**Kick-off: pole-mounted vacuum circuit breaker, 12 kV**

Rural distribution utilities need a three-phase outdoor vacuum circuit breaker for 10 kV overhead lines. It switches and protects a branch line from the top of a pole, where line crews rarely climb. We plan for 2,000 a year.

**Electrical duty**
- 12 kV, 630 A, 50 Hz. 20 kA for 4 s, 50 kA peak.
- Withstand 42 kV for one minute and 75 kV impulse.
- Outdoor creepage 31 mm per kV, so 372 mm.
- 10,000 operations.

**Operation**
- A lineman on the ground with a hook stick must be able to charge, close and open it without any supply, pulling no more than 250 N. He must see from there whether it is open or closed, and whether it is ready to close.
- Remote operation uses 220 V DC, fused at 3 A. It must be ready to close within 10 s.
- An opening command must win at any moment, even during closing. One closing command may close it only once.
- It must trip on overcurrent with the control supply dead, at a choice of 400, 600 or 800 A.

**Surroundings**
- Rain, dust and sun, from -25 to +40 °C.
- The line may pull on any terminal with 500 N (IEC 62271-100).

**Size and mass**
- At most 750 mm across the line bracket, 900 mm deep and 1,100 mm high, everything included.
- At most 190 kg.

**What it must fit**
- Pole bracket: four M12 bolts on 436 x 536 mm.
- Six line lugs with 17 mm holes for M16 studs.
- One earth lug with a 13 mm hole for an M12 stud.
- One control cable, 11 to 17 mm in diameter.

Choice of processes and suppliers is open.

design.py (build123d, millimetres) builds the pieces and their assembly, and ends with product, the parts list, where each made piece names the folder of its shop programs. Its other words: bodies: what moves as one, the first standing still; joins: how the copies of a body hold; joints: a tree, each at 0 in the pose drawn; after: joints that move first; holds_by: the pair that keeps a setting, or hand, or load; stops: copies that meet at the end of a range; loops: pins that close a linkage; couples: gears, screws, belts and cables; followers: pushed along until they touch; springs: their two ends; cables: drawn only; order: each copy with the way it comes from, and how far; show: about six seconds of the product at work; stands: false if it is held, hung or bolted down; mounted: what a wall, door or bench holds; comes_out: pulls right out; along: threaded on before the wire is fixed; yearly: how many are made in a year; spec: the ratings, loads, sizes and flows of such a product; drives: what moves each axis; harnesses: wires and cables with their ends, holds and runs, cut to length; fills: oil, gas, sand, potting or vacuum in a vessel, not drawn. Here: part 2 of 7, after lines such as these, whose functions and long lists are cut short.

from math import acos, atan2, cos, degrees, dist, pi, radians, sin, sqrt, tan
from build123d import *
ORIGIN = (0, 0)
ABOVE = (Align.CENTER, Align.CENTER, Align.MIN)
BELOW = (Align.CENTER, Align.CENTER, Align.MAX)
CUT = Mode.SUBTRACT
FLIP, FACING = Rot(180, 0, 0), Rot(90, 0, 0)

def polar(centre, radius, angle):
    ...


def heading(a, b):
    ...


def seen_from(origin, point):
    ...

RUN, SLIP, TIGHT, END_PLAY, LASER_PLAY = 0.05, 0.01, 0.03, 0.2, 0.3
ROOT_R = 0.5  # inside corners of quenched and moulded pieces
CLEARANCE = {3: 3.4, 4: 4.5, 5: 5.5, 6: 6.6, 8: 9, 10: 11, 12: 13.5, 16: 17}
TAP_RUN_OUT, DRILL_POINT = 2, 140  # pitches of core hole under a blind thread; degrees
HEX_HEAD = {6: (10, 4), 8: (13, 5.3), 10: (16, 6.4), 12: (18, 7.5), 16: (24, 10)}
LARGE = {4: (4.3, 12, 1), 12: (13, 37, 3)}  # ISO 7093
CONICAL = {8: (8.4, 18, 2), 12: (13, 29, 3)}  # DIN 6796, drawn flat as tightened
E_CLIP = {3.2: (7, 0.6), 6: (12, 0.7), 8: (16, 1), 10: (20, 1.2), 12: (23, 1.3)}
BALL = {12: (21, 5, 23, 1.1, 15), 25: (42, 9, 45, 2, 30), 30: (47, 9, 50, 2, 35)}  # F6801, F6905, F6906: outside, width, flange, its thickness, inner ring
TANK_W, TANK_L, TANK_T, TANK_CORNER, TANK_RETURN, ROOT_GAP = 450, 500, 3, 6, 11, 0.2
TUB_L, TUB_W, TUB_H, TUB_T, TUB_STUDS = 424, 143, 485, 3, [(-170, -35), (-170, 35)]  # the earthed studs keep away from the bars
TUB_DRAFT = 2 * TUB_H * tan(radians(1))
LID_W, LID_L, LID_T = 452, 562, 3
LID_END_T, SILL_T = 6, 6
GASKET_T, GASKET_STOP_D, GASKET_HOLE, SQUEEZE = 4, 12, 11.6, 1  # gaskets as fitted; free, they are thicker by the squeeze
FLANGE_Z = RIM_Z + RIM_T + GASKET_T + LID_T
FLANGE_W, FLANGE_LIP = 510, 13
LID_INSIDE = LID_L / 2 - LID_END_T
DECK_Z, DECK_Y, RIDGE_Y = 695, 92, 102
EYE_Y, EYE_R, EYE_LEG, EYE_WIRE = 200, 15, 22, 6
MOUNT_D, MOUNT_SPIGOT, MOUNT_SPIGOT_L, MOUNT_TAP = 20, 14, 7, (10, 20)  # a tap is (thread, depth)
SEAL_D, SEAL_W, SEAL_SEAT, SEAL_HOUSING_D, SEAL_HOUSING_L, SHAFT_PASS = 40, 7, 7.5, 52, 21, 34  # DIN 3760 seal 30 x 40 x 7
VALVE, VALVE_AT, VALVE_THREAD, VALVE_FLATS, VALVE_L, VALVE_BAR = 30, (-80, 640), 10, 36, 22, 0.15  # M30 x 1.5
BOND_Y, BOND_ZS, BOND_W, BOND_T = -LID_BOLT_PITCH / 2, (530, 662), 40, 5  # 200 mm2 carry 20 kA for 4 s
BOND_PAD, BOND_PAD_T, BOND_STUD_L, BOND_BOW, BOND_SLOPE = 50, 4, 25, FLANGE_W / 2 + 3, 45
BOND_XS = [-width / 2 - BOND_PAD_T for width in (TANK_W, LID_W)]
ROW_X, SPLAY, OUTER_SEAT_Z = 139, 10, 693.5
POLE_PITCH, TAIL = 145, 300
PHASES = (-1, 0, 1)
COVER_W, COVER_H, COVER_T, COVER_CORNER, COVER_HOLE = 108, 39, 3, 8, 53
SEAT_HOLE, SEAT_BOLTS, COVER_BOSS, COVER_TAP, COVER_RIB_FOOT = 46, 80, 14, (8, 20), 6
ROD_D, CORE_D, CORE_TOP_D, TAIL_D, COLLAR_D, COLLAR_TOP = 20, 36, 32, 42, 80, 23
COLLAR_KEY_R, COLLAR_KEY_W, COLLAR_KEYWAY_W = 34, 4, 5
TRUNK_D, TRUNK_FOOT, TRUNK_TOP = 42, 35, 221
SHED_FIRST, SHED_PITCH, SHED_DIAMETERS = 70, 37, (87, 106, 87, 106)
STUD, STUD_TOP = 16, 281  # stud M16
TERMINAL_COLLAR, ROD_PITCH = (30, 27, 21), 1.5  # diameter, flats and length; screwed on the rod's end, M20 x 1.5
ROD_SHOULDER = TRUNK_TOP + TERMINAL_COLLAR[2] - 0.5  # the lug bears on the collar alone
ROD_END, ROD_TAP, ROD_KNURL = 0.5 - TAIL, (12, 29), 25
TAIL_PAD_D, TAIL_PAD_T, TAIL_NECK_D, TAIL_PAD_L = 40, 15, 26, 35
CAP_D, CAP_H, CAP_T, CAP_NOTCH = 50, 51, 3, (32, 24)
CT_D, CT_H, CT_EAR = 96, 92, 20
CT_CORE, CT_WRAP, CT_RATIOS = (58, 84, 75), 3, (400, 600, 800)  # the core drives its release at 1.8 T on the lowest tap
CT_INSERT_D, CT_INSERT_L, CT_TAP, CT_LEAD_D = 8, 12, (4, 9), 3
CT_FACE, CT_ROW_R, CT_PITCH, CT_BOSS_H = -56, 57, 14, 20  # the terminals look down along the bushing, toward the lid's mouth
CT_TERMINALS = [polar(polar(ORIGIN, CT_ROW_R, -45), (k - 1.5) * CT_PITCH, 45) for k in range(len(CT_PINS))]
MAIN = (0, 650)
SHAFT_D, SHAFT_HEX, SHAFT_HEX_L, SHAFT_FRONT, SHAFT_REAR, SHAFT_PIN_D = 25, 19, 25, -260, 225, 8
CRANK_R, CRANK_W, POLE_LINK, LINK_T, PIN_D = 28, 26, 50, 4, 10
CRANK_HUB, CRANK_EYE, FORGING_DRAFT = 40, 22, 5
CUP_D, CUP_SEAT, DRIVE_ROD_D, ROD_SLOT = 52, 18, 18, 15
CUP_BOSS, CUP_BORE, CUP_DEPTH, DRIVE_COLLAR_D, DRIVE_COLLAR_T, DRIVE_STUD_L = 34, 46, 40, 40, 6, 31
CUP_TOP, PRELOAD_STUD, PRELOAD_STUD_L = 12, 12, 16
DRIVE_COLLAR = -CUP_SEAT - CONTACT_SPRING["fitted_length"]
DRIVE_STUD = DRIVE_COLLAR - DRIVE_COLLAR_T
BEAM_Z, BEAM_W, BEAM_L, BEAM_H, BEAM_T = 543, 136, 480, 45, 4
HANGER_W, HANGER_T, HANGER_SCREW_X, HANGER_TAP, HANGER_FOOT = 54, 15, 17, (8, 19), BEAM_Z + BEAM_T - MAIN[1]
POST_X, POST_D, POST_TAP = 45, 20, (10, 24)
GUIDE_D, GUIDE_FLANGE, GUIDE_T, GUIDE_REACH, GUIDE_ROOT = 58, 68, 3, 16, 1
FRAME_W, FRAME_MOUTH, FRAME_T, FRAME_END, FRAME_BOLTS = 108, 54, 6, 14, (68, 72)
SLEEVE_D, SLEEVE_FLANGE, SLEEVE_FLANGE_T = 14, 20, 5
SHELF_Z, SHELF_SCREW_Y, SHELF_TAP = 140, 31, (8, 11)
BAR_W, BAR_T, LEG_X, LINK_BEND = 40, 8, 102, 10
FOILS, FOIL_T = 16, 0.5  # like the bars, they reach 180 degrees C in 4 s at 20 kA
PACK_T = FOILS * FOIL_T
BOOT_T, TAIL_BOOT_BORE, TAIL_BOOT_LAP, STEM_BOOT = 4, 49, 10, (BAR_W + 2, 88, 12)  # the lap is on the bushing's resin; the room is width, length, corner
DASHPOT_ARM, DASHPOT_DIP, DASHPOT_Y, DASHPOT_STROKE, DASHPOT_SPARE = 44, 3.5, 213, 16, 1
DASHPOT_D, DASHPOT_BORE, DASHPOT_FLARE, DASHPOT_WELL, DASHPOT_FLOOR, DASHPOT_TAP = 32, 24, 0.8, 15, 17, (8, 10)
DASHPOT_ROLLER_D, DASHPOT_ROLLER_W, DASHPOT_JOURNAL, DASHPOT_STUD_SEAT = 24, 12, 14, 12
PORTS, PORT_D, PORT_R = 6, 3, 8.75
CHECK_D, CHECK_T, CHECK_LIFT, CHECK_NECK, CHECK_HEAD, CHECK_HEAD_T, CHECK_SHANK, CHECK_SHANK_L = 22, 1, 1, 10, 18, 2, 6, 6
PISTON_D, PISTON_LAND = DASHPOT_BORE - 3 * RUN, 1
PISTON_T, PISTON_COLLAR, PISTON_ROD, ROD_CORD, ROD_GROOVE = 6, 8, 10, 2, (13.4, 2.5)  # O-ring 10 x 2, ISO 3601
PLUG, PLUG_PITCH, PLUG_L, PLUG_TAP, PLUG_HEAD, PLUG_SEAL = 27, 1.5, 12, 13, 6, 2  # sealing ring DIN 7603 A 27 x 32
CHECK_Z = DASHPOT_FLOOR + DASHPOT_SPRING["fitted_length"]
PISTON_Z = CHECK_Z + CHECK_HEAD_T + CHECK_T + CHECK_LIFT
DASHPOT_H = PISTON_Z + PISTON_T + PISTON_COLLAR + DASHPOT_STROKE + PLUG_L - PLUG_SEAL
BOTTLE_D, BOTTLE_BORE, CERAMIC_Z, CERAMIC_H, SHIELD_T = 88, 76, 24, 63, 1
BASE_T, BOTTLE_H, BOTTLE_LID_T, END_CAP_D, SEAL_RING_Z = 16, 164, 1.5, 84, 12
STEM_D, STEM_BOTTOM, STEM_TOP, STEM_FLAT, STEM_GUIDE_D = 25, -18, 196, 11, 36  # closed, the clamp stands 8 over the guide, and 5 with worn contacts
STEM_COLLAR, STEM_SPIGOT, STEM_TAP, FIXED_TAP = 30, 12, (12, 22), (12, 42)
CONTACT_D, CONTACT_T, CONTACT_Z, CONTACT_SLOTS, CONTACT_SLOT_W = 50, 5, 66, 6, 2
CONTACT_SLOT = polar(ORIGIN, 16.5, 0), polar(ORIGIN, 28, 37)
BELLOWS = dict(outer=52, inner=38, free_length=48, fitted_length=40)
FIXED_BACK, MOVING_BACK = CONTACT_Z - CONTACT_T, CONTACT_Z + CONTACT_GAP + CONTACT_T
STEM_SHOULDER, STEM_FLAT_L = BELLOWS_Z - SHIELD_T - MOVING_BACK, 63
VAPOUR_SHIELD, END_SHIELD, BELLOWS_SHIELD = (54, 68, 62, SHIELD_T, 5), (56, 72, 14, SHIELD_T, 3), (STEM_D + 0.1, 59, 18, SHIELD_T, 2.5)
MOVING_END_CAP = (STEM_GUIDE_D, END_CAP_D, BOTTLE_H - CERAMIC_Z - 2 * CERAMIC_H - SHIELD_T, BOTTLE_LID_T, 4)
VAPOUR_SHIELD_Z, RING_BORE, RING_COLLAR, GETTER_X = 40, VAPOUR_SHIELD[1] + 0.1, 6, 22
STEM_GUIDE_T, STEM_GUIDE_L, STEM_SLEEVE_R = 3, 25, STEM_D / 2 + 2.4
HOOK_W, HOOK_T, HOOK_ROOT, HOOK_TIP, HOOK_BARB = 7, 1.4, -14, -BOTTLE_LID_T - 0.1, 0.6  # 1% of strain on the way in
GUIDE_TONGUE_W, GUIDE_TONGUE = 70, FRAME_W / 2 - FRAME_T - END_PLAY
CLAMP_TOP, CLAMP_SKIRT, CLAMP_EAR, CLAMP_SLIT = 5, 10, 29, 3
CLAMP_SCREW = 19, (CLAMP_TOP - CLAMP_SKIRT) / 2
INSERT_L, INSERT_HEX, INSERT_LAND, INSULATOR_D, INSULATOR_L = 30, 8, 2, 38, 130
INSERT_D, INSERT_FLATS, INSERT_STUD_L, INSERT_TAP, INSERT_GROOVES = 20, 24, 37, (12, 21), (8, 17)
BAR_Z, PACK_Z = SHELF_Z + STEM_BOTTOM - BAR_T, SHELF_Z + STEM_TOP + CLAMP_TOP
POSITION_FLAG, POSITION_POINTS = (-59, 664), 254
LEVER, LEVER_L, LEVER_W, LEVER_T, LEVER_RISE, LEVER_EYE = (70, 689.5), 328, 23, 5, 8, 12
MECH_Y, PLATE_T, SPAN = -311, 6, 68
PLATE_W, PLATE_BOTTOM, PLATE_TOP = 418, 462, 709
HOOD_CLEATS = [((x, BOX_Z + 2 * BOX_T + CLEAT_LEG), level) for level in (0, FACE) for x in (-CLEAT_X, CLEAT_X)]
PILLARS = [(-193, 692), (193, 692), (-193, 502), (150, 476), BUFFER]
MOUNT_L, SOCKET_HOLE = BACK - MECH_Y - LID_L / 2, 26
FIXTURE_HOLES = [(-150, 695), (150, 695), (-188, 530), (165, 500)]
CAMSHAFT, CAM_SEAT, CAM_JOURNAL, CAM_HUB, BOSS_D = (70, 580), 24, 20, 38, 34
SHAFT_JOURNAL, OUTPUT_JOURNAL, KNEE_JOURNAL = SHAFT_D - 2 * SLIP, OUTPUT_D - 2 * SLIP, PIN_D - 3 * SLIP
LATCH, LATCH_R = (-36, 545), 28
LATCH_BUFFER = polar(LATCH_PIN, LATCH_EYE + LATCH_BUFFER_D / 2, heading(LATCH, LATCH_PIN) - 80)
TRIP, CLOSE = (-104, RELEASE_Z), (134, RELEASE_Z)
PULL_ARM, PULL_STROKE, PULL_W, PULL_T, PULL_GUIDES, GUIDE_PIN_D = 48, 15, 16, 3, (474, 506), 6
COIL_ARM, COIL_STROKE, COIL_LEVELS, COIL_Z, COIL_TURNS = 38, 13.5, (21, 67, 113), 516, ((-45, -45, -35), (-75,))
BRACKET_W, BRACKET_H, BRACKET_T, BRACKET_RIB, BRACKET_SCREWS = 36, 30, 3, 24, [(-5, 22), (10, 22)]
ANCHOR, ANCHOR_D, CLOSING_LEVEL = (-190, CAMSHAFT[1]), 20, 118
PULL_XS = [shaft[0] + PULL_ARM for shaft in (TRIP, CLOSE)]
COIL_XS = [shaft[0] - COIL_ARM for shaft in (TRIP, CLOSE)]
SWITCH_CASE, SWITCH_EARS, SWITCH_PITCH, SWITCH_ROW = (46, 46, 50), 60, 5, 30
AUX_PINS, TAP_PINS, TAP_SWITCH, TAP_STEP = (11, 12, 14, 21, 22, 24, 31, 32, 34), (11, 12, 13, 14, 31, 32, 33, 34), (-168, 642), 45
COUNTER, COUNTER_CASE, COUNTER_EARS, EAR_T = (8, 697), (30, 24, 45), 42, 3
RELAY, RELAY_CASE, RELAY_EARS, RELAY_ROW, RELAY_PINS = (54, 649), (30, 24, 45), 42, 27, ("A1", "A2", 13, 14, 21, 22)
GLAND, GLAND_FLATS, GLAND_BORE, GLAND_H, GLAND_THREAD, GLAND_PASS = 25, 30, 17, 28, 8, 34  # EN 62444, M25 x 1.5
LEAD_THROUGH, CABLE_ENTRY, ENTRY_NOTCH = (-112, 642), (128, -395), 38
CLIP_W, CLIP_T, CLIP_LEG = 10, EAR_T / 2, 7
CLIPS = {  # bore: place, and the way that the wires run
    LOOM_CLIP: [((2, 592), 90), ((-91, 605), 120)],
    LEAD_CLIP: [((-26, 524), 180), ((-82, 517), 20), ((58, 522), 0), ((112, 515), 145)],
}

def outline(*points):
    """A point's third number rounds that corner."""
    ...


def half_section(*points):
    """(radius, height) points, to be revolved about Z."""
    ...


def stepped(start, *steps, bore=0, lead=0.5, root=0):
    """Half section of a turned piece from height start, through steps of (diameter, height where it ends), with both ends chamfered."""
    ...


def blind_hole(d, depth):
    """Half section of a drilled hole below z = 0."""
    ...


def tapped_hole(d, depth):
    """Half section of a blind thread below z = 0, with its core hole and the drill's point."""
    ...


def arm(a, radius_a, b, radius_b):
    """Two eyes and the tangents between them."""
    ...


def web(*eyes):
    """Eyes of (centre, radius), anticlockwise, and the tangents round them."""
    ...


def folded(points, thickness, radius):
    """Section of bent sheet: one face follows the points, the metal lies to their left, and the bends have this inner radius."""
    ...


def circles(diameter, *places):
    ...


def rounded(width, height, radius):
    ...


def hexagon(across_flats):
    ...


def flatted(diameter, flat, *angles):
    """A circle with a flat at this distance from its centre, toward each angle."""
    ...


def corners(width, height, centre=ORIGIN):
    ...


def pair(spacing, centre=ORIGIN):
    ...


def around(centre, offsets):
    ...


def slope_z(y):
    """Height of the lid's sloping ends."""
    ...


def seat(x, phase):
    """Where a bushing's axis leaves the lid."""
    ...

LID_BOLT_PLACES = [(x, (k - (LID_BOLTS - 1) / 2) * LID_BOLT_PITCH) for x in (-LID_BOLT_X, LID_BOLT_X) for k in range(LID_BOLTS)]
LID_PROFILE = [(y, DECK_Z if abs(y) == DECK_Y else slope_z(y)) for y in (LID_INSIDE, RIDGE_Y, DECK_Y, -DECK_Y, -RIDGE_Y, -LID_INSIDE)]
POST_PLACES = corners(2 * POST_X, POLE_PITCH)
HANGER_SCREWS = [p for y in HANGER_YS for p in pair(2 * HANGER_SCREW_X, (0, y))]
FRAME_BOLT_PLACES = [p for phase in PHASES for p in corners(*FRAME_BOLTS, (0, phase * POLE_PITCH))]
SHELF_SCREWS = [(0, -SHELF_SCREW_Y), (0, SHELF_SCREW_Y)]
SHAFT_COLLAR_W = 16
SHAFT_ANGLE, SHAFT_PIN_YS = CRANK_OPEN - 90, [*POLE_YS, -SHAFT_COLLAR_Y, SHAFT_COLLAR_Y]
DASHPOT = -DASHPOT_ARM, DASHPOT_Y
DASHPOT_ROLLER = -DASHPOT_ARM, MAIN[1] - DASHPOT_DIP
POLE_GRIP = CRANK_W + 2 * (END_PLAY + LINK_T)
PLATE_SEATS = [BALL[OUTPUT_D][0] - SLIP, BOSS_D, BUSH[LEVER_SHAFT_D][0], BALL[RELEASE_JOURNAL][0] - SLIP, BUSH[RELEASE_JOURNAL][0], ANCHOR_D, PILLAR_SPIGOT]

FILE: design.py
def make_phase_tub():
    with BuildPart() as tub:
        for wall, mode in ((0, Mode.ADD), (TUB_T, CUT)):
            loft([Pos(0, 0, z) * rounded(TUB_L - 2 * wall - less, TUB_W - 2 * wall - less, 20 - wall - less / 2) for z, less in ((wall, TUB_DRAFT), (TUB_H, 0))], mode=mode)
            fillet(tub.edges().filter_by_position(Axis.Z, wall - 0.1, wall + 0.1), 8 - wall)
        extrude(circles(CLEARANCE[8], *TUB_STUDS), TUB_T, mode=CUT)
    return tub.part


# ---- Lid

def make_lid_top():
    with BuildPart() as top:
        extrude(Plane.YZ * folded([(y, z - DECK_Z) for y, z in LID_PROFILE], LID_T, LID_T), LID_W / 2 - LID_T, both=True)
        with Locations(*(Pos(0, 0, -DECK_Z) * seat(x, phase) for x in (-ROW_X, ROW_X) for phase in PHASES)):
            Cylinder(SEAT_HOLE / 2, 4 * LID_T, mode=CUT)
            with GridLocations(SEAT_BOLTS, SEAT_BOLTS, 2, 2):
                Cylinder(CLEARANCE[8] / 2, 4 * LID_T, mode=CUT)
    return top.part


def make_lid_side():
    with BuildPart() as side:
        flange = (FLANGE_W - LID_W) / 2
        section = folded([(flange, -FLANGE_LIP), (flange, 0), (0, 0), (0, slope_z(0) - FLANGE_Z)], LID_T, LID_T)
        extrude(Plane.XZ * section, LID_INSIDE, both=True)
        edge = outline(*((y, z - FLANGE_Z) for y, z in LID_PROFILE), (-LID_INSIDE, -FLANGE_LIP), (LID_INSIDE, -FLANGE_LIP))
        extrude(Plane.YZ * edge, flange, both=True, mode=Mode.INTERSECT)
        extrude(circles(CLEARANCE[8], *((x - LID_W / 2, y) for x, y in LID_BOLT_PLACES if x > 0)), -LID_T, mode=CUT)
    return side.part


def lid_end(*holes):
    with BuildPart() as end:
        right = [(FLANGE_W / 2, -FLANGE_LIP), (FLANGE_W / 2, 0), (LID_W / 2, 0), (LID_W / 2, slope_z(LID_INSIDE) - FLANGE_Z)]
        with BuildSketch() as sketch:
            Polygon(*right, *((-x, z) for x, z in reversed(right)), align=None)
            fillet([v for v in sketch.vertices() if abs(v.X) > LID_W / 2 + 1 and v.Y > -1], 2 * LID_T)
        extrude(amount=LID_END_T)
        for diameter, place in holes:
            extrude(circles(diameter, seen_from((0, FLANGE_Z), place)), LID_END_T, mode=CUT)
    return end.part


def make_lid_front():
    return lid_end((SHAFT_PASS, MAIN), (GLAND, LEAD_THROUGH))  # tapped for the gland


def make_lid_rear():
    return lid_end((VALVE, VALVE_AT))  # tapped for the relief valve


def make_bond_pad():
    """A stainless seat for the bonding strap, welded all round on an upright wall; the coat covers the seam."""
    with BuildPart() as pad:
        extrude(rounded(BOND_PAD, BOND_PAD, 6), -BOND_PAD_T)
    return pad.part


def make_bonding_strap():
    """Built about its lower stud; it bows out round the flanges."""
    with BuildPart() as strap:
        half, bow = BOND_W / 2, -BOND_BOW - BOND_XS[0]
        x, z = BOND_XS[1] - BOND_XS[0], BOND_ZS[1] - BOND_ZS[0]
        heel, lean = half + 2, tan(radians(BOND_SLOPE))
        points = [(0, -half), (0, heel), (bow, heel - bow / lean), (bow, z - heel + (bow - x) / lean), (x, z - heel), (x, z + half)]
        extrude(Plane.XZ * folded(points, BOND_T, BOND_T), half, both=True)
        extrude(Plane.YZ * circles(CLEARANCE[12], ORIGIN, (0, z)), 2 * BOND_T, both=True, mode=CUT)
    return strap.part


def make_lid_sill():
    with BuildPart() as sill:
        Box(LID_W - 2 * LID_T, LID_INSIDE - TANK_L / 2 + TANK_T, SILL_T, align=(Align.CENTER, Align.MIN, Align.MIN))
    return sill.part


def make_lifting_eye():
    with BuildPart() as eye:
        with BuildLine(Plane.YZ) as path:
            Line((-EYE_R, 0), (-EYE_R, EYE_LEG))
            ThreePointArc((-EYE_R, EYE_LEG), (0, EYE_LEG + EYE_R), (EYE_R, EYE_LEG))
            Line((EYE_R, EYE_LEG), (EYE_R, 0))
        sweep(circles(EYE_WIRE, (0, -EYE_R)), path.line)
    return eye.part


def tapped_bar(diameter, length, tap, lead=0.5):
    with BuildPart() as bar:
        revolve(stepped(0, (diameter, length), lead=lead), Axis.Z)
        revolve(Pos(0, 0, length) * tapped_hole(*tap), Axis.Z, mode=CUT)
    return bar.part


def make_beam_post():
    return tapped_bar(POST_D, DECK_Z - LID_T - BEAM_Z - BEAM_T, POST_TAP, lead=0)


def make_mounting_boss():
    """Its spigot centres the mechanism on the seal. Bosses, seal seat and posts are machined together on the welded lid."""
    with BuildPart() as boss:
        top = MOUNT_L + MOUNT_SPIGOT_L
        revolve(stepped(0, (MOUNT_D, MOUNT_L), (MOUNT_SPIGOT - 2 * RUN, top), lead=0), Axis.Z)
        chamfer(boss.edges().group_by(Axis.Z)[-1], 0.5)
        revolve(Pos(0, 0, top) * tapped_hole(*MOUNT_TAP), Axis.Z, mode=CUT)
    return boss.part


def make_seal_housing():
    with BuildPart() as housing:
        revolve(stepped(0, (SEAL_HOUSING_D, SEAL_HOUSING_L), bore=SHAFT_PASS), Axis.Z)
        extrude(Pos(0, 0, SEAL_HOUSING_L) * circles(SEAL_D), -SEAL_SEAT, mode=CUT)
        chamfer(housing.edges().group_by(Axis.Z)[-1].sort_by(SortBy.RADIUS)[0], 0.5)
    return housing.part


# ---- Bushings

def make_bushing_rod():
    with BuildPart() as rod:
        revolve(stepped(ROD_END, (ROD_D, ROD_SHOULDER), (STUD, STUD_TOP), lead=1.5), Axis.Z)
        revolve(Pos(0, 0, ROD_END) * FLIP * tapped_hole(*ROD_TAP), Axis.Z, mode=CUT)
    return rod.part


def make_tail_pad():
    """The face against which a link is bolted: under 1 A a mm2."""
    with BuildPart() as pad:
        revolve(stepped(-TAIL, (TAIL_PAD_D, TAIL_PAD_T - TAIL), (TAIL_NECK_D, TAIL_PAD_L - TAIL), bore=ROD_D + 0.1, lead=0), Axis.Z)
        fillet(pad.edges().filter_by(GeomType.CIRCLE).group_by(SortBy.RADIUS)[-1], 1.5)
    return pad.part


def make_bushing_core():
    """Two of the cover's ribs lie in keyways of its collar, and take the torque of the terminal nuts."""
    with BuildPart() as core:
        tip, neck, top = TAIL_PAD_T - TAIL, TAIL_PAD_L - TAIL, TRUNK_TOP - 3
        revolve(half_section((ROD_D / 2, neck), (TAIL_NECK_D / 2, neck), (TAIL_NECK_D / 2, tip), (TAIL_D / 2 - 3, tip), (TAIL_D / 2, -CT_H), (TAIL_D / 2, -LID_T - 2),
                             (SEAT_HOLE / 2 - 0.5, -LID_T), (SEAT_HOLE / 2 - 0.5, GASKET_T), (COLLAR_D / 2, GASKET_T), (COLLAR_D / 2, COLLAR_TOP - 2),
                             (COLLAR_D / 2 - 2, COLLAR_TOP), (CORE_D / 2, COLLAR_TOP), (CORE_TOP_D / 2, top), (ROD_D / 2, top)), Axis.Z)
        with BuildSketch(Plane.XY.offset(GASKET_T + COVER_RIB_FOOT - 0.5)):
            with PolarLocations(COLLAR_KEY_R - 0.5, 2):
                Rectangle(COLLAR_D / 4, COLLAR_KEYWAY_W, align=(Align.MIN, Align.CENTER))
        extrude(amount=COLLAR_TOP, mode=CUT)
    return core.part


def make_bushing_sheds():
    """A sleeve that is pushed on the core's taper once the cover is on. Its foot is squeezed in the cover's neck and its lip on the rod, which keeps the rain out."""
    trunk, top, foot, lip = TRUNK_D / 2, TRUNK_TOP - 3, COVER_HOLE / 2, ROD_D / 2 - 0.3
    points = [(CORE_D / 2, COLLAR_TOP), (foot, COLLAR_TOP), (foot, TRUNK_FOOT), (trunk, TRUNK_FOOT + 2)]
    for k, diameter in enumerate(SHED_DIAMETERS):
        z = SHED_FIRST + k * SHED_PITCH
        points += [(trunk, z + 1, 2), (diameter / 2, z - 1, 1), (diameter / 2, z + 1.5, 1), (trunk, z + 7.5, 5)]
    with BuildPart() as sheds:
        revolve(half_section(*points, (trunk, TRUNK_TOP, 3), (lip, TRUNK_TOP), (lip, top), (CORE_TOP_D / 2, top)), Axis.Z)
    return sheds.part


def make_seat_gasket():
    with BuildPart() as gasket:
        with BuildSketch():
            RectangleRounded(COVER_W - 2, COVER_W - 2, COVER_CORNER - 1)
            Circle(SEAT_HOLE / 2, mode=CUT)
            with GridLocations(SEAT_BOLTS, SEAT_BOLTS, 2, 2):
                Circle(GASKET_HOLE / 2, mode=CUT)
        extrude(amount=GASKET_T + SQUEEZE)
    return gasket.part


def cover_neck_hole():
    with BuildPart() as hole:
        with Locations((0, 0, COVER_H)):
            Cone(COVER_HOLE / 2 - 1.2, COVER_HOLE / 2, COVER_H - COLLAR_TOP + GASKET_T, align=BELOW)
    return hole.part


def cover_ribs(collar, ceiling):
    """They bear on the bushing's collar, and carry its load to the bosses and walls."""
    with BuildPart() as ribs:
        section = half_section((-1.3, COVER_RIB_FOOT), (1.3, COVER_RIB_FOOT), (2.1, ceiling), (-2.1, ceiling))
        for angle in (0, 45, 135):
            extrude(Rot(0, 0, angle) * section, SEAT_BOLTS / sqrt(2) if angle % 90 else COVER_W / 2 - COVER_T, both=True)
        Cone(COLLAR_D / 2 + 2, COLLAR_D / 2 + 1, collar, align=ABOVE, mode=CUT)
        key = COLLAR_KEY_W / 2
        extrude(Plane.YZ * outline((-key, COVER_RIB_FOOT), (key, COVER_RIB_FOOT), (key + 0.8, ceiling), (-key - 0.8, ceiling)), COVER_W / 2 - COVER_T, both=True)
        Cone(COLLAR_KEY_R + 1, COLLAR_KEY_R, collar, align=ABOVE, mode=CUT)
    return ribs.part


def cover_casting():
    with BuildPart() as cover:
        ceiling, collar = COVER_H - COVER_T, COLLAR_TOP - GASKET_T
        extrude(rounded(COVER_W, COVER_W, COVER_CORNER), COVER_H, taper=2)
        fillet(cover.edges().group_by(Axis.Z)[-1], 4)
        extrude(rounded(COVER_W - 2 * COVER_T, COVER_W - 2 * COVER_T, COVER_CORNER - COVER_T), ceiling, taper=2, mode=CUT)
        with Locations((0, 0, collar)):  # the neck that presses the bushing's collar
            Cone(COVER_HOLE / 2 + 3.8, COVER_HOLE / 2 + 4.5, ceiling - collar, align=ABOVE)
        with GridLocations(SEAT_BOLTS, SEAT_BOLTS, 2, 2):  # cored bosses
            Cone(COVER_BOSS / 2, COVER_BOSS / 2 + 0.65, ceiling, align=ABOVE)
        add(cover_ribs(collar, ceiling))
        fillet([edge for edge in cover.edges(Select.NEW) if edge.bounding_box().size.Z > COVER_T], 1.5)
        with GridLocations(SEAT_BOLTS, SEAT_BOLTS, 2, 2):
            Cone(3.2, 2.2, ceiling - 0.5, align=ABOVE, mode=CUT)
        fillet(cover.edges().filter_by_position(Axis.Z, ceiling - 0.01, ceiling + 0.01), 0.8)
        add(cover_neck_hole(), mode=CUT)
    return cover.part


def make_bushing_cover():
    with BuildPart() as cover:
        add(cover_casting())
        for place in corners(SEAT_BOLTS, SEAT_BOLTS):
            revolve(Pos(place) * FLIP * tapped_hole(*COVER_TAP), Axis(place, (0, 0, 1)), mode=CUT)
    return cover.part


def cap_notch():
    with BuildPart() as notch:
        extrude(Plane.YZ * Pos(0, CAP_T - CAP_H) * rounded(CAP_NOTCH[0], 2 * CAP_NOTCH[1], 3), CAP_D)
    return notch.part


def make_terminal_collar():
    """Screwed to the end of the rod's thread, it leads the current past the stud. A spanner on its flats holds it while the terminal nut is tightened."""
    with BuildPart() as collar:
        diameter, flats, length = TERMINAL_COLLAR
        extrude(flatted(diameter, flats / 2, 90, -90), length)
        extrude(circles(ROD_D), length, mode=CUT)
    return collar.part


def make_terminal_cap():
    with BuildPart() as cap:
        with Locations((0, 0, CAP_T)):
            Cylinder(CAP_D / 2, CAP_H, align=BELOW)
        fillet(cap.edges().group_by(Axis.Z)[-1], 4)
        Cylinder(CAP_D / 2 - CAP_T, CAP_H, align=BELOW, mode=CUT)
        revolve(stepped(-12, (STUD + 2 * CAP_T, 0), bore=STUD - 0.5, lead=0), Axis.Z)  # grips the stud
        add(cap_notch(), mode=CUT)
    return cap.part


def ct_ring(grow):
    bore, outside, height = CT_CORE
    return stepped(-(CT_H + height) / 2 - grow, (outside + 2 * grow, (height - CT_H) / 2 + grow), bore=bore - 2 * grow, lead=0)


def make_ct_core():
    with BuildPart() as core:
        revolve(ct_ring(0), Axis.Z)
    return core.part


def ct_leads():
    """The ways of the winding's sleeved ends and taps to the terminals."""
    with BuildPart() as ways:
        start = CT_CORE[1] / 2 - 1
        for place in CT_TERMINALS:
            extrude(Rot(0, 0, heading(ORIGIN, place)) * (Plane.YZ.offset(start) * circles(CT_LEAD_D, (0, CT_FACE + CT_INSERT_L))), dist(ORIGIN, place) - start)
    return ways.part


def make_ct_winding():
    with BuildPart() as winding:  # 160 turns, tapped at 80 and 120; ends and taps are brazed to the terminals before casting
        revolve(ct_ring(CT_WRAP), Axis.Z)
        revolve(ct_ring(0), Axis.Z, mode=CUT)
        add(ct_leads(), mode=CUT)
    return winding.part


def make_ct_casing():
    with BuildPart() as casing:
        ears = corners(SEAT_BOLTS, SEAT_BOLTS)[:2]
        Cylinder(CT_D / 2, CT_H, align=BELOW)
        fillet(casing.edges().group_by(Axis.Z)[0], 3)
        for ear in ears:
            extrude(arm(ORIGIN, 26, ear, 9), -CT_EAR)
        face = Plane.XY.offset(CT_FACE)
        extrude(face * web((ORIGIN, CT_D / 3), (CT_TERMINALS[0], 8), (CT_TERMINALS[-1], 8)), CT_BOSS_H)
        extrude(face * circles(CT_INSERT_D, *CT_TERMINALS), CT_INSERT_L, mode=CUT)
        extrude(circles(SEAT_HOLE), -CT_H, mode=CUT)
        extrude(circles(CLEARANCE[8], *ears), -CT_EAR, mode=CUT)
        revolve(ct_ring(CT_WRAP), Axis.Z, mode=CUT)
        add(ct_leads(), mode=CUT)
    return casing.part


def make_ct_terminal():
    return tapped_bar(CT_INSERT_D, CT_INSERT_L, CT_TAP)


# ---- Main shaft and poles

def make_pole_beam():
    with BuildPart() as beam:
        half = BEAM_W / 2
        extrude(Plane.XZ * folded([(-half, BEAM_H), (-half, 0), (half, 0), (half, BEAM_H)], BEAM_T, BEAM_T), BEAM_L / 2, both=True)
        extrude(circles(GUIDE_D + 2 * GUIDE_ROOT, *((0, phase * POLE_PITCH) for phase in PHASES)), BEAM_T, mode=CUT)
        extrude(circles(CLEARANCE[8], *FRAME_BOLT_PLACES, *HANGER_SCREWS, DASHPOT), BEAM_T, mode=CUT)
        extrude(circles(CLEARANCE[10], *POST_PLACES), BEAM_T, mode=CUT)
    return beam.part


def hanger_plate(foot, bore):
    with BuildPart() as plate:
        with BuildSketch():
            Circle(HANGER_W / 2)
            Rectangle(HANGER_W, -foot, align=(Align.CENTER, Align.MAX))
            Circle(bore / 2, mode=CUT)
        extrude(amount=HANGER_T / 2, both=True)
    return plate.part


def make_shaft_hanger():
    with BuildPart() as hanger:
        add(hanger_plate(HANGER_FOOT, BALL[SHAFT_D][0] - SLIP))
        chamfer(hanger.faces().sort_by(Axis.Z)[-1].inner_wires()[0].edges(), 0.8)
        for place in pair(2 * HANGER_SCREW_X, (0, HANGER_FOOT)):
            revolve(Pos(place) * FACING * tapped_hole(*HANGER_TAP), Axis(place, (0, 1, 0)), mode=CUT)
    return hanger.part


def turned_main_shaft(d):
    with BuildPart() as shaft:
        shoulder = -SHAFT_FRONT - SHAFT_HEX_L
        revolve(stepped(-SHAFT_REAR, (d, shoulder), lead=1 + (d - SHAFT_JOURNAL) / 2), Axis.Z)
        revolve(stepped(shoulder - 2, (SHAFT_HEX - 0.2, shoulder + 7), (22, -SHAFT_FRONT), lead=1.4), Axis.Z)  # the cutters run out in the neck
    return shaft.part


def make_main_shaft():
    with BuildPart() as shaft:
        add(turned_main_shaft(SHAFT_JOURNAL))
        with BuildSketch(Plane.XY.offset(-SHAFT_FRONT)):
            Circle(SHAFT_D)
            add(hexagon(SHAFT_HEX - RUN), mode=CUT)
        extrude(amount=-SHAFT_HEX_L, mode=CUT)
        extrude(Plane.XZ * circles(SHAFT_PIN_D, *((0, -y) for y in SHAFT_PIN_YS)), SHAFT_D, both=True, mode=CUT)
    return shaft.part


def crank_forging(width):
    """Drafted to both sides of its middle plane."""
    with BuildPart() as forging:
        grow = CRANK_W / 2 * tan(radians(FORGING_DRAFT))
        extrude(arm(ORIGIN, CRANK_HUB / 2 + grow, (CRANK_R, 0), CRANK_EYE / 2 + grow), width / 2, taper=FORGING_DRAFT)
        mirror(about=Plane.XY)
    return forging.part


def make_pole_crank():
    with BuildPart() as crank:
        add(crank_forging(CRANK_W))
        extrude(circles(SHAFT_D), CRANK_W, both=True, mode=CUT)
        extrude(circles(PIN_D, (CRANK_R, 0)), CRANK_W, both=True, mode=CUT)
        extrude(Plane.XZ * circles(SHAFT_PIN_D), SHAFT_D, both=True, mode=CUT)
    return crank.part


def link(length, eye, thickness):
    with BuildPart() as bar:
        extrude(arm(ORIGIN, eye, (length, 0), eye), thickness)
        extrude(circles(PIN_D, ORIGIN, (length, 0)), thickness, mode=CUT)
    return bar.part


def make_pole_link():
    return link(POLE_LINK, 11, LINK_T)


def clip_pin(grip, seat_length, journal):
    """Tight in the link under its head, so that it turns in the longer bore."""
    with BuildPart() as pin:
        groove = grip + END_PLAY
        revolve(stepped(-2, (14, 0), (PIN_D + TIGHT, seat_length), (journal, groove),
                        (8, groove + E_CLIP[8][1] + 0.05), (journal, groove + 3)), Axis.Z)  # DIN 6799 groove 8
    return pin.part


def make_pole_pin():
    """Both are tight in the front link, which is drawn 34 forward to set the wipe; each pole has 45 of room there."""
    return clip_pin(POLE_GRIP, LINK_T, PIN_D - RUN)


def make_spring_cup():
    with BuildPart() as cup:
        revolve(stepped(-CUP_SEAT - CUP_DEPTH, (CUP_D - 0.3, -CUP_TOP)), Axis.Z)
        extrude(flatted(CUP_BOSS, CRANK_W / 2, 90, -90), CUP_TOP, both=True)
        extrude(Pos(0, 0, -CUP_SEAT) * circles(CUP_BORE), -CUP_DEPTH, mode=CUT)
        extrude(circles(DRIVE_ROD_D), CUP_SEAT, both=True, mode=CUT)
        extrude(Plane.XZ * circles(PIN_D), CRANK_W, both=True, mode=CUT)
    return cup.part


def rod_slot():
    """The cup's pin passes freely, and only keeps the rod from turning."""
    return Plane.XZ * arm((0, 1), PIN_D / 2 + 0.1, (0, -ROD_SLOT), PIN_D / 2 + 0.1)


def make_drive_rod():
    """The washer on its shoulder holds the cup down on the spring, so that the pins carry no preload. Unpinned, it sets the wipe in half turns, 3.5 either way."""
    with BuildPart() as rod:
        revolve(stepped(DRIVE_STUD - DRIVE_STUD_L, (INSERT_TAP[0], DRIVE_STUD), (DRIVE_COLLAR_D, DRIVE_COLLAR), (DRIVE_ROD_D - RUN, CUP_TOP),
                        (PRELOAD_STUD, CUP_TOP + PRELOAD_STUD_L), lead=1), Axis.Z)
        extrude(rod_slot(), DRIVE_ROD_D, both=True, mode=CUT)
    return rod.part


def make_cup_guide():
    """Its flange lies in the pole frame's recess, under the beam."""
    with BuildPart() as guide:
        bore, wall, draft = CUP_D / 2, GUIDE_D / 2, GUIDE_REACH * tan(radians(0.6))
        revolve(half_section((bore, 0), (bore + draft, -GUIDE_REACH), (wall - draft, -GUIDE_REACH), (wall, -GUIDE_T, GUIDE_ROOT), (GUIDE_FLANGE / 2, -GUIDE_T),
                             (GUIDE_FLANGE / 2, 0), (wall, 0, GUIDE_ROOT), (wall - draft, GUIDE_REACH), (bore + draft, GUIDE_REACH)), Axis.Z)
    return guide.part


def make_pole_frame():
    with BuildPart() as frame:
        height = BEAM_Z - SHELF_Z
        for wall, bottom, top, mode in ((0, -FRAME_END, height, Mode.ADD), (FRAME_T, 0, height - FRAME_END, CUT)):
            half = FRAME_W / 2 - wall
            with BuildSketch(Plane.XY.offset(bottom)) as section:
                Polygon((-FRAME_MOUTH, -half - 1), (half, 1 - half), (half, half - 1), (-FRAME_MOUTH, half + 1), align=None)
                fillet(section.vertices().group_by(Axis.X)[-1], 16 - wall)
            extrude(amount=top - bottom, mode=mode)
        extrude(Pos(0, 0, height) * circles(GUIDE_D + 2 * GUIDE_ROOT), -FRAME_END, mode=CUT)
        extrude(Pos(0, 0, height) * circles(GUIDE_FLANGE + 0.3), -GUIDE_T, mode=CUT)
        extrude(Pos(0, 0, height) * circles(SLEEVE_D, *corners(*FRAME_BOLTS)), -FRAME_END, mode=CUT)
        extrude(circles(STEM_D + 1), -FRAME_END, mode=CUT)
        extrude(circles(SLEEVE_D, *SHELF_SCREWS), -FRAME_END, mode=CUT)
    return frame.part


def insert_body(*grooves):
    """The knurled part of an insert, which the resin grips. Its end is rounded for the field, and only the earthed one has grooves."""
    steps = [step for z in grooves for step in ((INSERT_D, z), (INSERT_D - 3, z + 4))]
    with BuildPart() as insert:
        revolve(stepped(0, *steps, (INSERT_D, INSERT_L), lead=0), Axis.Z)
        fillet(insert.edges().group_by(Axis.Z)[-1], 3)
    return insert.part


def make_insulating_rod():
    with BuildPart() as rod:
        r = INSULATOR_D / 2
        sheds = [p for z in range(26, INSULATOR_L, 26) for p in ((r, z - 4), (r + 8, z - 1.5), (r + 8, z + 1.5), (r, z + 4))]
        revolve(half_section(ORIGIN, (r, 0), *sheds, (r, INSULATOR_L), (0, INSULATOR_L)), Axis.Z)
        add(insert_body(), mode=CUT)
        with Locations(Pos(0, 0, INSULATOR_L) * FLIP):
            add(insert_body(*INSERT_GROOVES), mode=CUT)
    return rod.part


def make_rod_socket():
    with BuildPart() as insert:
        add(insert_body(*INSERT_GROOVES))
        revolve(FLIP * tapped_hole(*INSERT_TAP), Axis.Z, mode=CUT)
    return insert.part

def make_rod_stud():
    with BuildPart() as insert:
        add(insert_body())
        extrude(circles(INSERT_D), -INSERT_LAND)  # the mould shuts on this round land
        extrude(Pos(0, 0, -INSERT_LAND) * hexagon(INSERT_FLATS), INSERT_LAND - INSERT_HEX)
        extrude(circles(STEM_TAP[0]), -INSERT_HEX - INSERT_STUD_L)
        chamfer(insert.edges().group_by(Axis.Z)[0], 1)
    return insert.part


def clamp_block():
    return Pos(0, (CLAMP_EAR - BAR_W / 2) / 2) * rounded(BAR_W, BAR_W / 2 + CLAMP_EAR, 3)


def make_stem_clamp():
    """A split cap, pinched on the moving stem. Its top gives the flexible link a seat of its full width."""
    with BuildPart() as clamp:
        extrude(Pos(0, 0, -CLAMP_SKIRT) * clamp_block(), CLAMP_SKIRT + CLAMP_TOP)
        extrude(circles(STEM_D + RUN), -CLAMP_SKIRT, mode=CUT)
        extrude(circles(CLEARANCE[12]), CLAMP_TOP, mode=CUT)
        extrude(arm((0, -STEM_D / 2), CLAMP_SLIT / 2, (0, CLAMP_EAR), CLAMP_SLIT / 2), CLAMP_SKIRT, both=True, mode=CUT)
        extrude(Plane.YZ * circles(8, CLAMP_SCREW), BAR_W / 2, mode=CUT)
        extrude(Plane.YZ * circles(CLEARANCE[8], CLAMP_SCREW), -BAR_W / 2, mode=CUT)
    return clamp.part


def tail_lug(x, phase, bottom):
    """Where a link lies against a bushing's pad, seen from the pole's axis at this height."""
    return Pos(0, -phase * POLE_PITCH, -bottom) * seat(x, phase) * Pos(0, 0, -TAIL)


def current_link(side, upper, thickness, eye):
    """A Z of copper with round ends, from a bushing's tail to the pole's axis; the upper bend is skewed by the bushing's splay."""
    half, leg = BAR_W / 2, LINK_BEND + thickness + 2
    plane = Plane.XZ if side > 0 else Plane.XZ.rotated((0, 0, 180))
    with BuildPart() as bar:
        extrude(upper * (plane * folded([(ROW_X, 0), (LEG_X, 0), (LEG_X, -leg)], thickness, LINK_BEND)), half, both=True)
        extrude(plane * folded([ORIGIN, (LEG_X + thickness, 0), (LEG_X + thickness, leg)], thickness, LINK_BEND), half, both=True)
        ends = [(upper * Pos(0, y, -leg)).position for y in (half, -half)]
        extrude(Plane.YZ.offset(side * LEG_X) * outline((-half, leg), (half, leg), *((p.Y, p.Z) for p in ends)), side * thickness)
        for lug, outward in ((upper * Pos(side * ROW_X, 0, -thickness), side), (Pos(0, 0), -side)):
            with BuildSketch(Plane(lug)):
                Circle(half)
                with Locations((-outward * half, 0)):
                    Rectangle(BAR_W, BAR_W, mode=CUT)
            extrude(amount=thickness)
            extrude(lug * eye(CLEARANCE[12]), thickness, mode=CUT)
    return bar.part


def make_bar(phase):
    return current_link(1, tail_lug(0, phase, BAR_Z), BAR_T, circles)


def make_foil(phase):
    """One layer of a flexible link, as it would lie in the pack's middle. Like foils nest a little staggered, so their eyes are long."""
    stagger = (PACK_T - FOIL_T) / 2
    upper = tail_lug(0, phase, PACK_Z + stagger) * Pos(0, 0, -stagger)
    return current_link(-1, upper, FOIL_T, lambda d: arm((-stagger, 0), d / 2, (stagger, 0), d / 2))


def boot_notch(depth):
    """Where the link leaves a boot, toward +x."""
    with BuildPart() as notch:
        extrude(Plane.YZ * Pos(0, BAR_W - depth) * rounded(BAR_W + 2, 2 * BAR_W, 1), BAR_W)
    return notch.part


def boot(room, floor, rim, notch):
    """A cup over a bolted joint, built about the link's underside. Its socket grips the bolt's head while its filling of RTV silicone cures."""
    with BuildPart() as cup:
        extrude(Pos(0, 0, rim) * room(BOOT_T), floor - BOOT_T - rim)
        fillet(cup.edges().group_by(Axis.Z)[0], 2 * BOOT_T)
        extrude(Pos(0, 0, rim) * room(0), floor - rim, mode=CUT)
        fillet(cup.edges().filter_by_position(Axis.Z, floor - 0.1, floor + 0.1), BOOT_T)
        grip = HEX_HEAD[12][0] + 1
        revolve(stepped(floor, (grip + 2 * BOOT_T, floor + HEX_HEAD[12][1] - 0.5), bore=grip, lead=0), Axis.Z)
        add(boot_notch(notch), mode=CUT)
    return cup.part


BAR_BOLT_HEAD = CONICAL[12][2] + HEX_HEAD[12][1]
TAIL_BOOT_RIM, STEM_BOOT_RIM = BAR_T + TAIL_PAD_T + TAIL_BOOT_LAP, BAR_T - STEM_BOTTOM - FRAME_END
TAIL_BOOT_NOTCH, STEM_BOOT_NOTCH = LINK_BEND - 1, 1


def tail_boot_room(grow):
    return circles(TAIL_BOOT_BORE + 2 * grow)


def stem_boot_room(grow):
    width, length, corner = STEM_BOOT
    return rounded(width + 2 * grow, length + 2 * grow, corner + grow)


def make_tail_boot():
    """Covers pad, link end, washers and bolt where they face the tank's wall."""
    return boot(tail_boot_room, -LARGE[12][2] - BAR_BOLT_HEAD, TAIL_BOOT_RIM, TAIL_BOOT_NOTCH)


def make_stem_boot():
    """Covers the bar's end, its bolt and the shelf's screws where they face the floor."""
    return boot(stem_boot_room, -BAR_BOLT_HEAD, STEM_BOOT_RIM, STEM_BOOT_NOTCH)


# ---- Oil dashpot

def make_dashpot_cylinder():
    """The oil escapes round the piston's short land, an orifice that hardly feels the cold. The bore narrows downward, so that the force stays even as the piston slows."""
    with BuildPart() as cylinder:
        step, thread_end = CHECK_Z - DASHPOT_SPARE, DASHPOT_H - PLUG_TAP
        core, run_out = (PLUG - PLUG_PITCH) / 2, thread_end - TAP_RUN_OUT * PLUG_PITCH
        revolve(stepped(0, (DASHPOT_D, DASHPOT_H)), Axis.Z)
        revolve(half_section((0, DASHPOT_FLOOR), (DASHPOT_WELL / 2, DASHPOT_FLOOR), (DASHPOT_WELL / 2, step), (DASHPOT_BORE / 2, step),
                             (DASHPOT_BORE / 2, PISTON_Z - DASHPOT_SPARE), ((DASHPOT_BORE + DASHPOT_FLARE) / 2, run_out),
                             (core, run_out), (core, thread_end), (PLUG / 2, thread_end), (PLUG / 2, DASHPOT_H), (0, DASHPOT_H)), Axis.Z, mode=CUT)
        revolve(FLIP * tapped_hole(*DASHPOT_TAP), Axis.Z, mode=CUT)
    return cylinder.part


def make_dashpot_piston():
    """Its collar keeps a room of air under the cap. The oil returns through its ports, which the check disc shuts on the way down."""
    with BuildPart() as piston:
        top = DASHPOT_ROLLER[1] - DASHPOT_ROLLER_D / 2 - BEAM_Z - BEAM_T - PISTON_Z
        revolve(stepped(0, (PISTON_D, PISTON_LAND), (CHECK_D, PISTON_T), (PISTON_ROD + 4, PISTON_T + PISTON_COLLAR), (PISTON_ROD - RUN, top), lead=0), Axis.Z)
        chamfer(piston.edges().group_by(Axis.Z)[-1], 0.8)
        with PolarLocations(PORT_R, PORTS):
            Cylinder(PORT_D / 2, PISTON_T, align=ABOVE, mode=CUT)
        revolve(FLIP * blind_hole(CHECK_SHANK, CHECK_SHANK_L + 1), Axis.Z, mode=CUT)
    return piston.part


def make_check_pin():
    """Its head carries the open disc, seats the spring and is the piston's lower stop."""
    with BuildPart() as pin:
        revolve(stepped(0, (CHECK_HEAD, CHECK_HEAD_T), (CHECK_NECK - LASER_PLAY, PISTON_Z - CHECK_Z), (CHECK_SHANK + TIGHT, PISTON_Z - CHECK_Z + CHECK_SHANK_L), lead=0.3), Axis.Z)
    return pin.part


def make_check_disc():
    return tube(CHECK_D, CHECK_NECK, CHECK_T)


def make_dashpot_roller():
    return tube(DASHPOT_ROLLER_D, DASHPOT_JOURNAL + 2 * RUN, DASHPOT_ROLLER_W, lead=0.4)


def make_dashpot_stud():
    """The blow bends it with 95 MPa."""
    return roller_stud(DASHPOT_STUD_SEAT, SHAFT_COLLAR_W, DASHPOT_JOURNAL, DASHPOT_ROLLER_W)


def make_dashpot_cap():
    with BuildPart() as cap:
        groove, width = ROD_GROOVE
        extrude(hexagon(DASHPOT_D), PLUG_HEAD)
        revolve(stepped(-PLUG_L, (PLUG, -2 * PLUG_PITCH), (PLUG - 1.5 * PLUG_PITCH, PLUG_HEAD), lead=1), Axis.Z)
        Hole(PISTON_ROD / 2)
        revolve(stepped(0, (groove, width), lead=0), Axis.Z, mode=CUT)
    return cap.part


def dashpot_lever_blank():
    with BuildPart() as lever:
        eye = seen_from(MAIN, DASHPOT_ROLLER)
        extrude(arm(ORIGIN, CRANK_HUB / 2 + 2, eye, DASHPOT_STUD_SEAT), SHAFT_COLLAR_W / 2, both=True)
        for diameter, place in ((SHAFT_D, ORIGIN), (DASHPOT_STUD_SEAT, eye)):
            extrude(circles(diameter, place), SHAFT_COLLAR_W, both=True, mode=CUT)
    return lever.part


def make_dashpot_lever():
    """It is also the main shaft's rear collar."""
    with BuildPart() as lever:
        add(dashpot_lever_blank())
        extrude(Rot(0, 0, SHAFT_ANGLE) * (Plane.XZ * circles(SHAFT_PIN_D)), CRANK_HUB, both=True, mode=CUT)
    return lever.part


# ---- Vacuum interrupter

def make_ceramic(stock=0):
    with BuildPart() as ceramic:
        revolve(stepped(-stock, (BOTTLE_D, CERAMIC_H + stock), bore=BOTTLE_BORE, lead=0.5 + stock), Axis.Z)
    return ceramic.part


def make_fixed_end_cap():
    with BuildPart() as cap:
        revolve(stepped(0, (END_CAP_D, SEAL_RING_Z), (END_CAP_D - 2 * SHIELD_T - 0.1, BASE_T), bore=STEM_D + 0.1), Axis.Z)
        for place in SHELF_SCREWS:
            revolve(Pos(place) * FLIP * tapped_hole(*SHELF_TAP), Axis(place, (0, 0, 1)), mode=CUT)
    return cap.part


def make_seal_ring():
    """Brazed edge-on to the ceramic, whose expansion it shares."""
    return tube(END_CAP_D, END_CAP_D - 2 * SHIELD_T, CERAMIC_Z - SEAL_RING_Z)


def drawn_shell(hole, d, height, thickness, radius, brim=None):
    with BuildPart() as shell:
        revolve(Plane.XZ * folded([(hole / 2, 0), (d / 2, 0), (d / 2, height), *([(brim / 2, height)] if brim else [])], thickness, radius), Axis.Z)
    return shell.part


def make_moving_end_cap():
    return drawn_shell(*MOVING_END_CAP)


def make_vapour_shield():
    return drawn_shell(*VAPOUR_SHIELD)


def make_shield_ring():
    """Its collar is the vapour shield's braze land."""
    with BuildPart() as ring:
        revolve(Plane.XZ * folded([(RING_BORE / 2, RING_COLLAR), (RING_BORE / 2, 0), (BOTTLE_D / 2, 0)], SHIELD_T, SHIELD_T), Axis.Z)
    return ring.part


def make_end_shield():
    return drawn_shell(*END_SHIELD)


def make_bellows_shield():
    return drawn_shell(*BELLOWS_SHIELD)


def stem(shoulder, length, tap):
    """From the back of its contact: a spigot, a shoulder to braze on, and a tapped end."""
    with BuildPart() as bar:
        revolve(stepped(-1.8, (STEM_SPIGOT, 0), (STEM_COLLAR, shoulder), (STEM_D, length)), Axis.Z)
        revolve(Pos(0, 0, length) * tapped_hole(*tap), Axis.Z, mode=CUT)
    return bar.part


def make_fixed_stem():
    return stem(FIXED_BACK - BASE_T, FIXED_BACK - STEM_BOTTOM, FIXED_TAP)


def make_moving_stem():
    with BuildPart() as bar:
        add(stem(STEM_SHOULDER, STEM_TOP - MOVING_BACK, STEM_TAP))
        with BuildSketch(Plane.XY.offset(STEM_TOP - MOVING_BACK)):  # the flats run in the guide, and keep the bellows from being twisted
            with PolarLocations(STEM_FLAT, 2, 90):
                Rectangle(STEM_D, STEM_D, align=(Align.MIN, Align.CENTER))
        extrude(amount=-STEM_FLAT_L, mode=CUT)
    return bar.part


def contact_disc():
    with BuildPart() as disc:
        Cylinder(CONTACT_D / 2, CONTACT_T, align=BELOW)
        fillet(disc.edges().group_by(Axis.Z)[0], 2)
        extrude(circles(STEM_SPIGOT + 0.1), -2, mode=CUT)
    return disc.part


def slotted(disc, left_hand=False):
    """Oblique slots drive the arc round. The two contacts are of opposite hands, so that face to face their petals lie over each other."""
    with BuildPart() as contact:
        add(disc)
        with BuildSketch():
            with PolarLocations(0, CONTACT_SLOTS):
                add(arm(CONTACT_SLOT[0], CONTACT_SLOT_W / 2, CONTACT_SLOT[1], CONTACT_SLOT_W / 2))
        extrude(amount=2 * CONTACT_T, both=True, mode=CUT)
        if left_hand:
            mirror(about=Plane.XZ, mode=Mode.REPLACE)
    return contact.part


def make_moving_contact():
    return slotted(contact_disc())


def make_fixed_contact():
    return slotted(contact_disc(), left_hand=True)


def hook_pair(section, width):
    """Two opposite slices of a ring, which narrow downward by the mould's draft."""
    with BuildPart() as slices:
        half, draft = width / 2, STEM_GUIDE_L * tan(radians(1))
        revolve(section, Axis.Z)
        wedge = outline((draft - half, -STEM_GUIDE_L), (half - draft, -STEM_GUIDE_L), (half + draft, STEM_GUIDE_L), (-half - draft, STEM_GUIDE_L))
        extrude(Plane.XZ * wedge, STEM_GUIDE_D, both=True, mode=Mode.INTERSECT)
    return slices.part


def hook_windows():
    """The openings over the stem guide's hooks, and the slits behind them."""
    crest, back = STEM_GUIDE_D / 2 + HOOK_BARB, STEM_SLEEVE_R - 0.3
    return hook_pair(half_section((back - 0.2, STEM_GUIDE_T + 1), (back, HOOK_ROOT, 0.4), (back + 1, HOOK_ROOT, 0.4), (crest - HOOK_T, HOOK_TIP),
                                  (crest + 0.3, HOOK_TIP), (crest + 0.5, STEM_GUIDE_T + 1)), HOOK_W + 1)


def stem_guide_bore():
    with BuildPart() as bore:
        extrude(Pos(0, 0, STEM_GUIDE_T) * flatted(STEM_D + 0.2, STEM_FLAT + 0.1, 90, -90), -STEM_GUIDE_L - STEM_GUIDE_T, taper=-0.6)
    return bore.part


def make_stem_guide():
    """Two pads centre it in the end cap's hole, and two hooks that rise from its sleeve spring out under the cap. Its tongue lies along the pole frame's wall, against turning."""
    with BuildPart() as guide:
        hole, sleeve, flange = STEM_GUIDE_D / 2, STEM_SLEEVE_R, 25
        relief = (hole, 0), (hole, 0.7, ROOT_R), (hole + 1.5, 0.7, ROOT_R), (hole + 2, 0)
        revolve(half_section((0, -STEM_GUIDE_L), (sleeve - 0.3, -STEM_GUIDE_L), (sleeve, 0, ROOT_R), *relief, (flange, 0), (flange, STEM_GUIDE_T), (0, STEM_GUIDE_T)), Axis.Z)
        with BuildSketch():
            half = GUIDE_TONGUE_W / 2
            add(outline((0, -flange), (GUIDE_TONGUE, -half, 2), (GUIDE_TONGUE, half, 2), (0, flange)))
            Circle(flange - 1, mode=CUT)
        extrude(amount=STEM_GUIDE_T)
        add(stem_guide_bore(), mode=CUT)
        root = (hole - 0.3, 1), (hole - 2.3, 1), (hole - 2.3, 0), (hole - 1.7, 0, ROOT_R)
        pad = half_section(*root, (hole - 1.5, -3), (hole - 0.5, -3), (hole, HOOK_TIP), (hole, 0))
        crest, foot = hole + HOOK_BARB, HOOK_ROOT - 6
        hook = half_section((sleeve - 1, foot), (sleeve + 0.7 + HOOK_T, HOOK_ROOT), (crest, HOOK_TIP - 1), (crest, HOOK_TIP), (sleeve - 1, HOOK_TIP))
        for angle in (0, 180):
            revolve(Rot(0, 0, angle - 50) * pad, Axis.Z, 100)
        add(hook_pair(hook, HOOK_W))
        add(hook_windows(), mode=CUT)
    return guide.part


def tube(outside, inside, length, lead=0):
    with BuildPart() as sleeve:
        revolve(stepped(0, (outside, length), bore=inside, lead=lead), Axis.Z)
    return sleeve.part


def make_bellows():
    return tube(BELLOWS["outer"], BELLOWS["inner"], BELLOWS["fitted_length"])


def make_spring(spring):
    return tube(spring["outer"], spring["outer"] - 2 * spring["wire"], spring["fitted_length"])


def make_extension_spring(spring, eye=None, reach=None):
    """The room of its coils, and an eye at each end up to the middle of its wire."""
    wire, length = spring["wire"], spring["fitted_length"]
    mean = spring["outer"] - wire
    eye, reach = eye or mean, reach or mean
    leg = outline(((eye - wire) / 2, eye / 2), ((eye + wire) / 2, eye / 2), ((mean + wire / 2) / 2, reach + wire / 4), ((mean - wire) / 2, reach + wire / 4), (mean / 2 - wire, reach))
    with BuildPart() as coil:
        revolve(stepped(reach, (spring["outer"], length - reach), bore=mean - wire, lead=0), Axis.Z)
        with BuildSketch(Plane.XZ):
            with Locations(Pos(0, 0), Pos(0, length) * Rot(0, 0, 180)):
                add(circles(eye + wire, (0, eye / 2)))
                add(leg)
                add(circles(eye - wire, (0, eye / 2)), mode=CUT)
            Rectangle(2 * mean, length, align=(Align.CENTER, Align.MIN), mode=Mode.INTERSECT)
        extrude(amount=wire / 2, both=True)
    return coil.part


# ---- Mechanism frame

def mechanism_plate(*holes):
    """Built about the main shaft, with the bores that both plates share."""
    shared = [*zip(PLATE_SEATS, ([MAIN], [CAMSHAFT], [LEVER], [TRIP], [CLOSE, LATCH], [ANCHOR], [*PILLARS, LATCH_BUFFER])), (CLEARANCE[8], FIXTURE_HOLES)]
    with BuildPart() as plate:
        extrude(Pos(0, (PLATE_TOP + PLATE_BOTTOM) / 2 - MAIN[1]) * rounded(PLATE_W, PLATE_TOP - PLATE_BOTTOM, 8), PLATE_T)
        for diameter, places in (*shared, *holes):
            extrude(circles(diameter, *(seen_from(MAIN, p) for p in places)), PLATE_T, mode=CUT)
    return plate.part


def coil_notch(x, width, top, corner):
    return Pos(seen_from(MAIN, (x, PLATE_BOTTOM))) * rounded(width, 2 * (top - PLATE_BOTTOM), corner)


BRACKET_SCREW_PLACES = [p for x in COIL_XS for p in around((x, COIL_Z), BRACKET_SCREWS)]
CLEAT_SCREW_PLACES = [p for p, level in HOOD_CLEATS if level]
GUIDE_PIN_PLACES = [(x, z) for x in PULL_XS for z in PULL_GUIDES]
DEVICE_SCREWS = [*pair(SWITCH_EARS, POSITION_FLAG), *pair(SWITCH_EARS, TAP_SWITCH), *pair(COUNTER_EARS, COUNTER), *pair(RELAY_EARS, RELAY),
                 *(polar(p, bore / 2 + CLIP_LEG, way + 90) for bore in CLIPS for p, way in CLIPS[bore])]
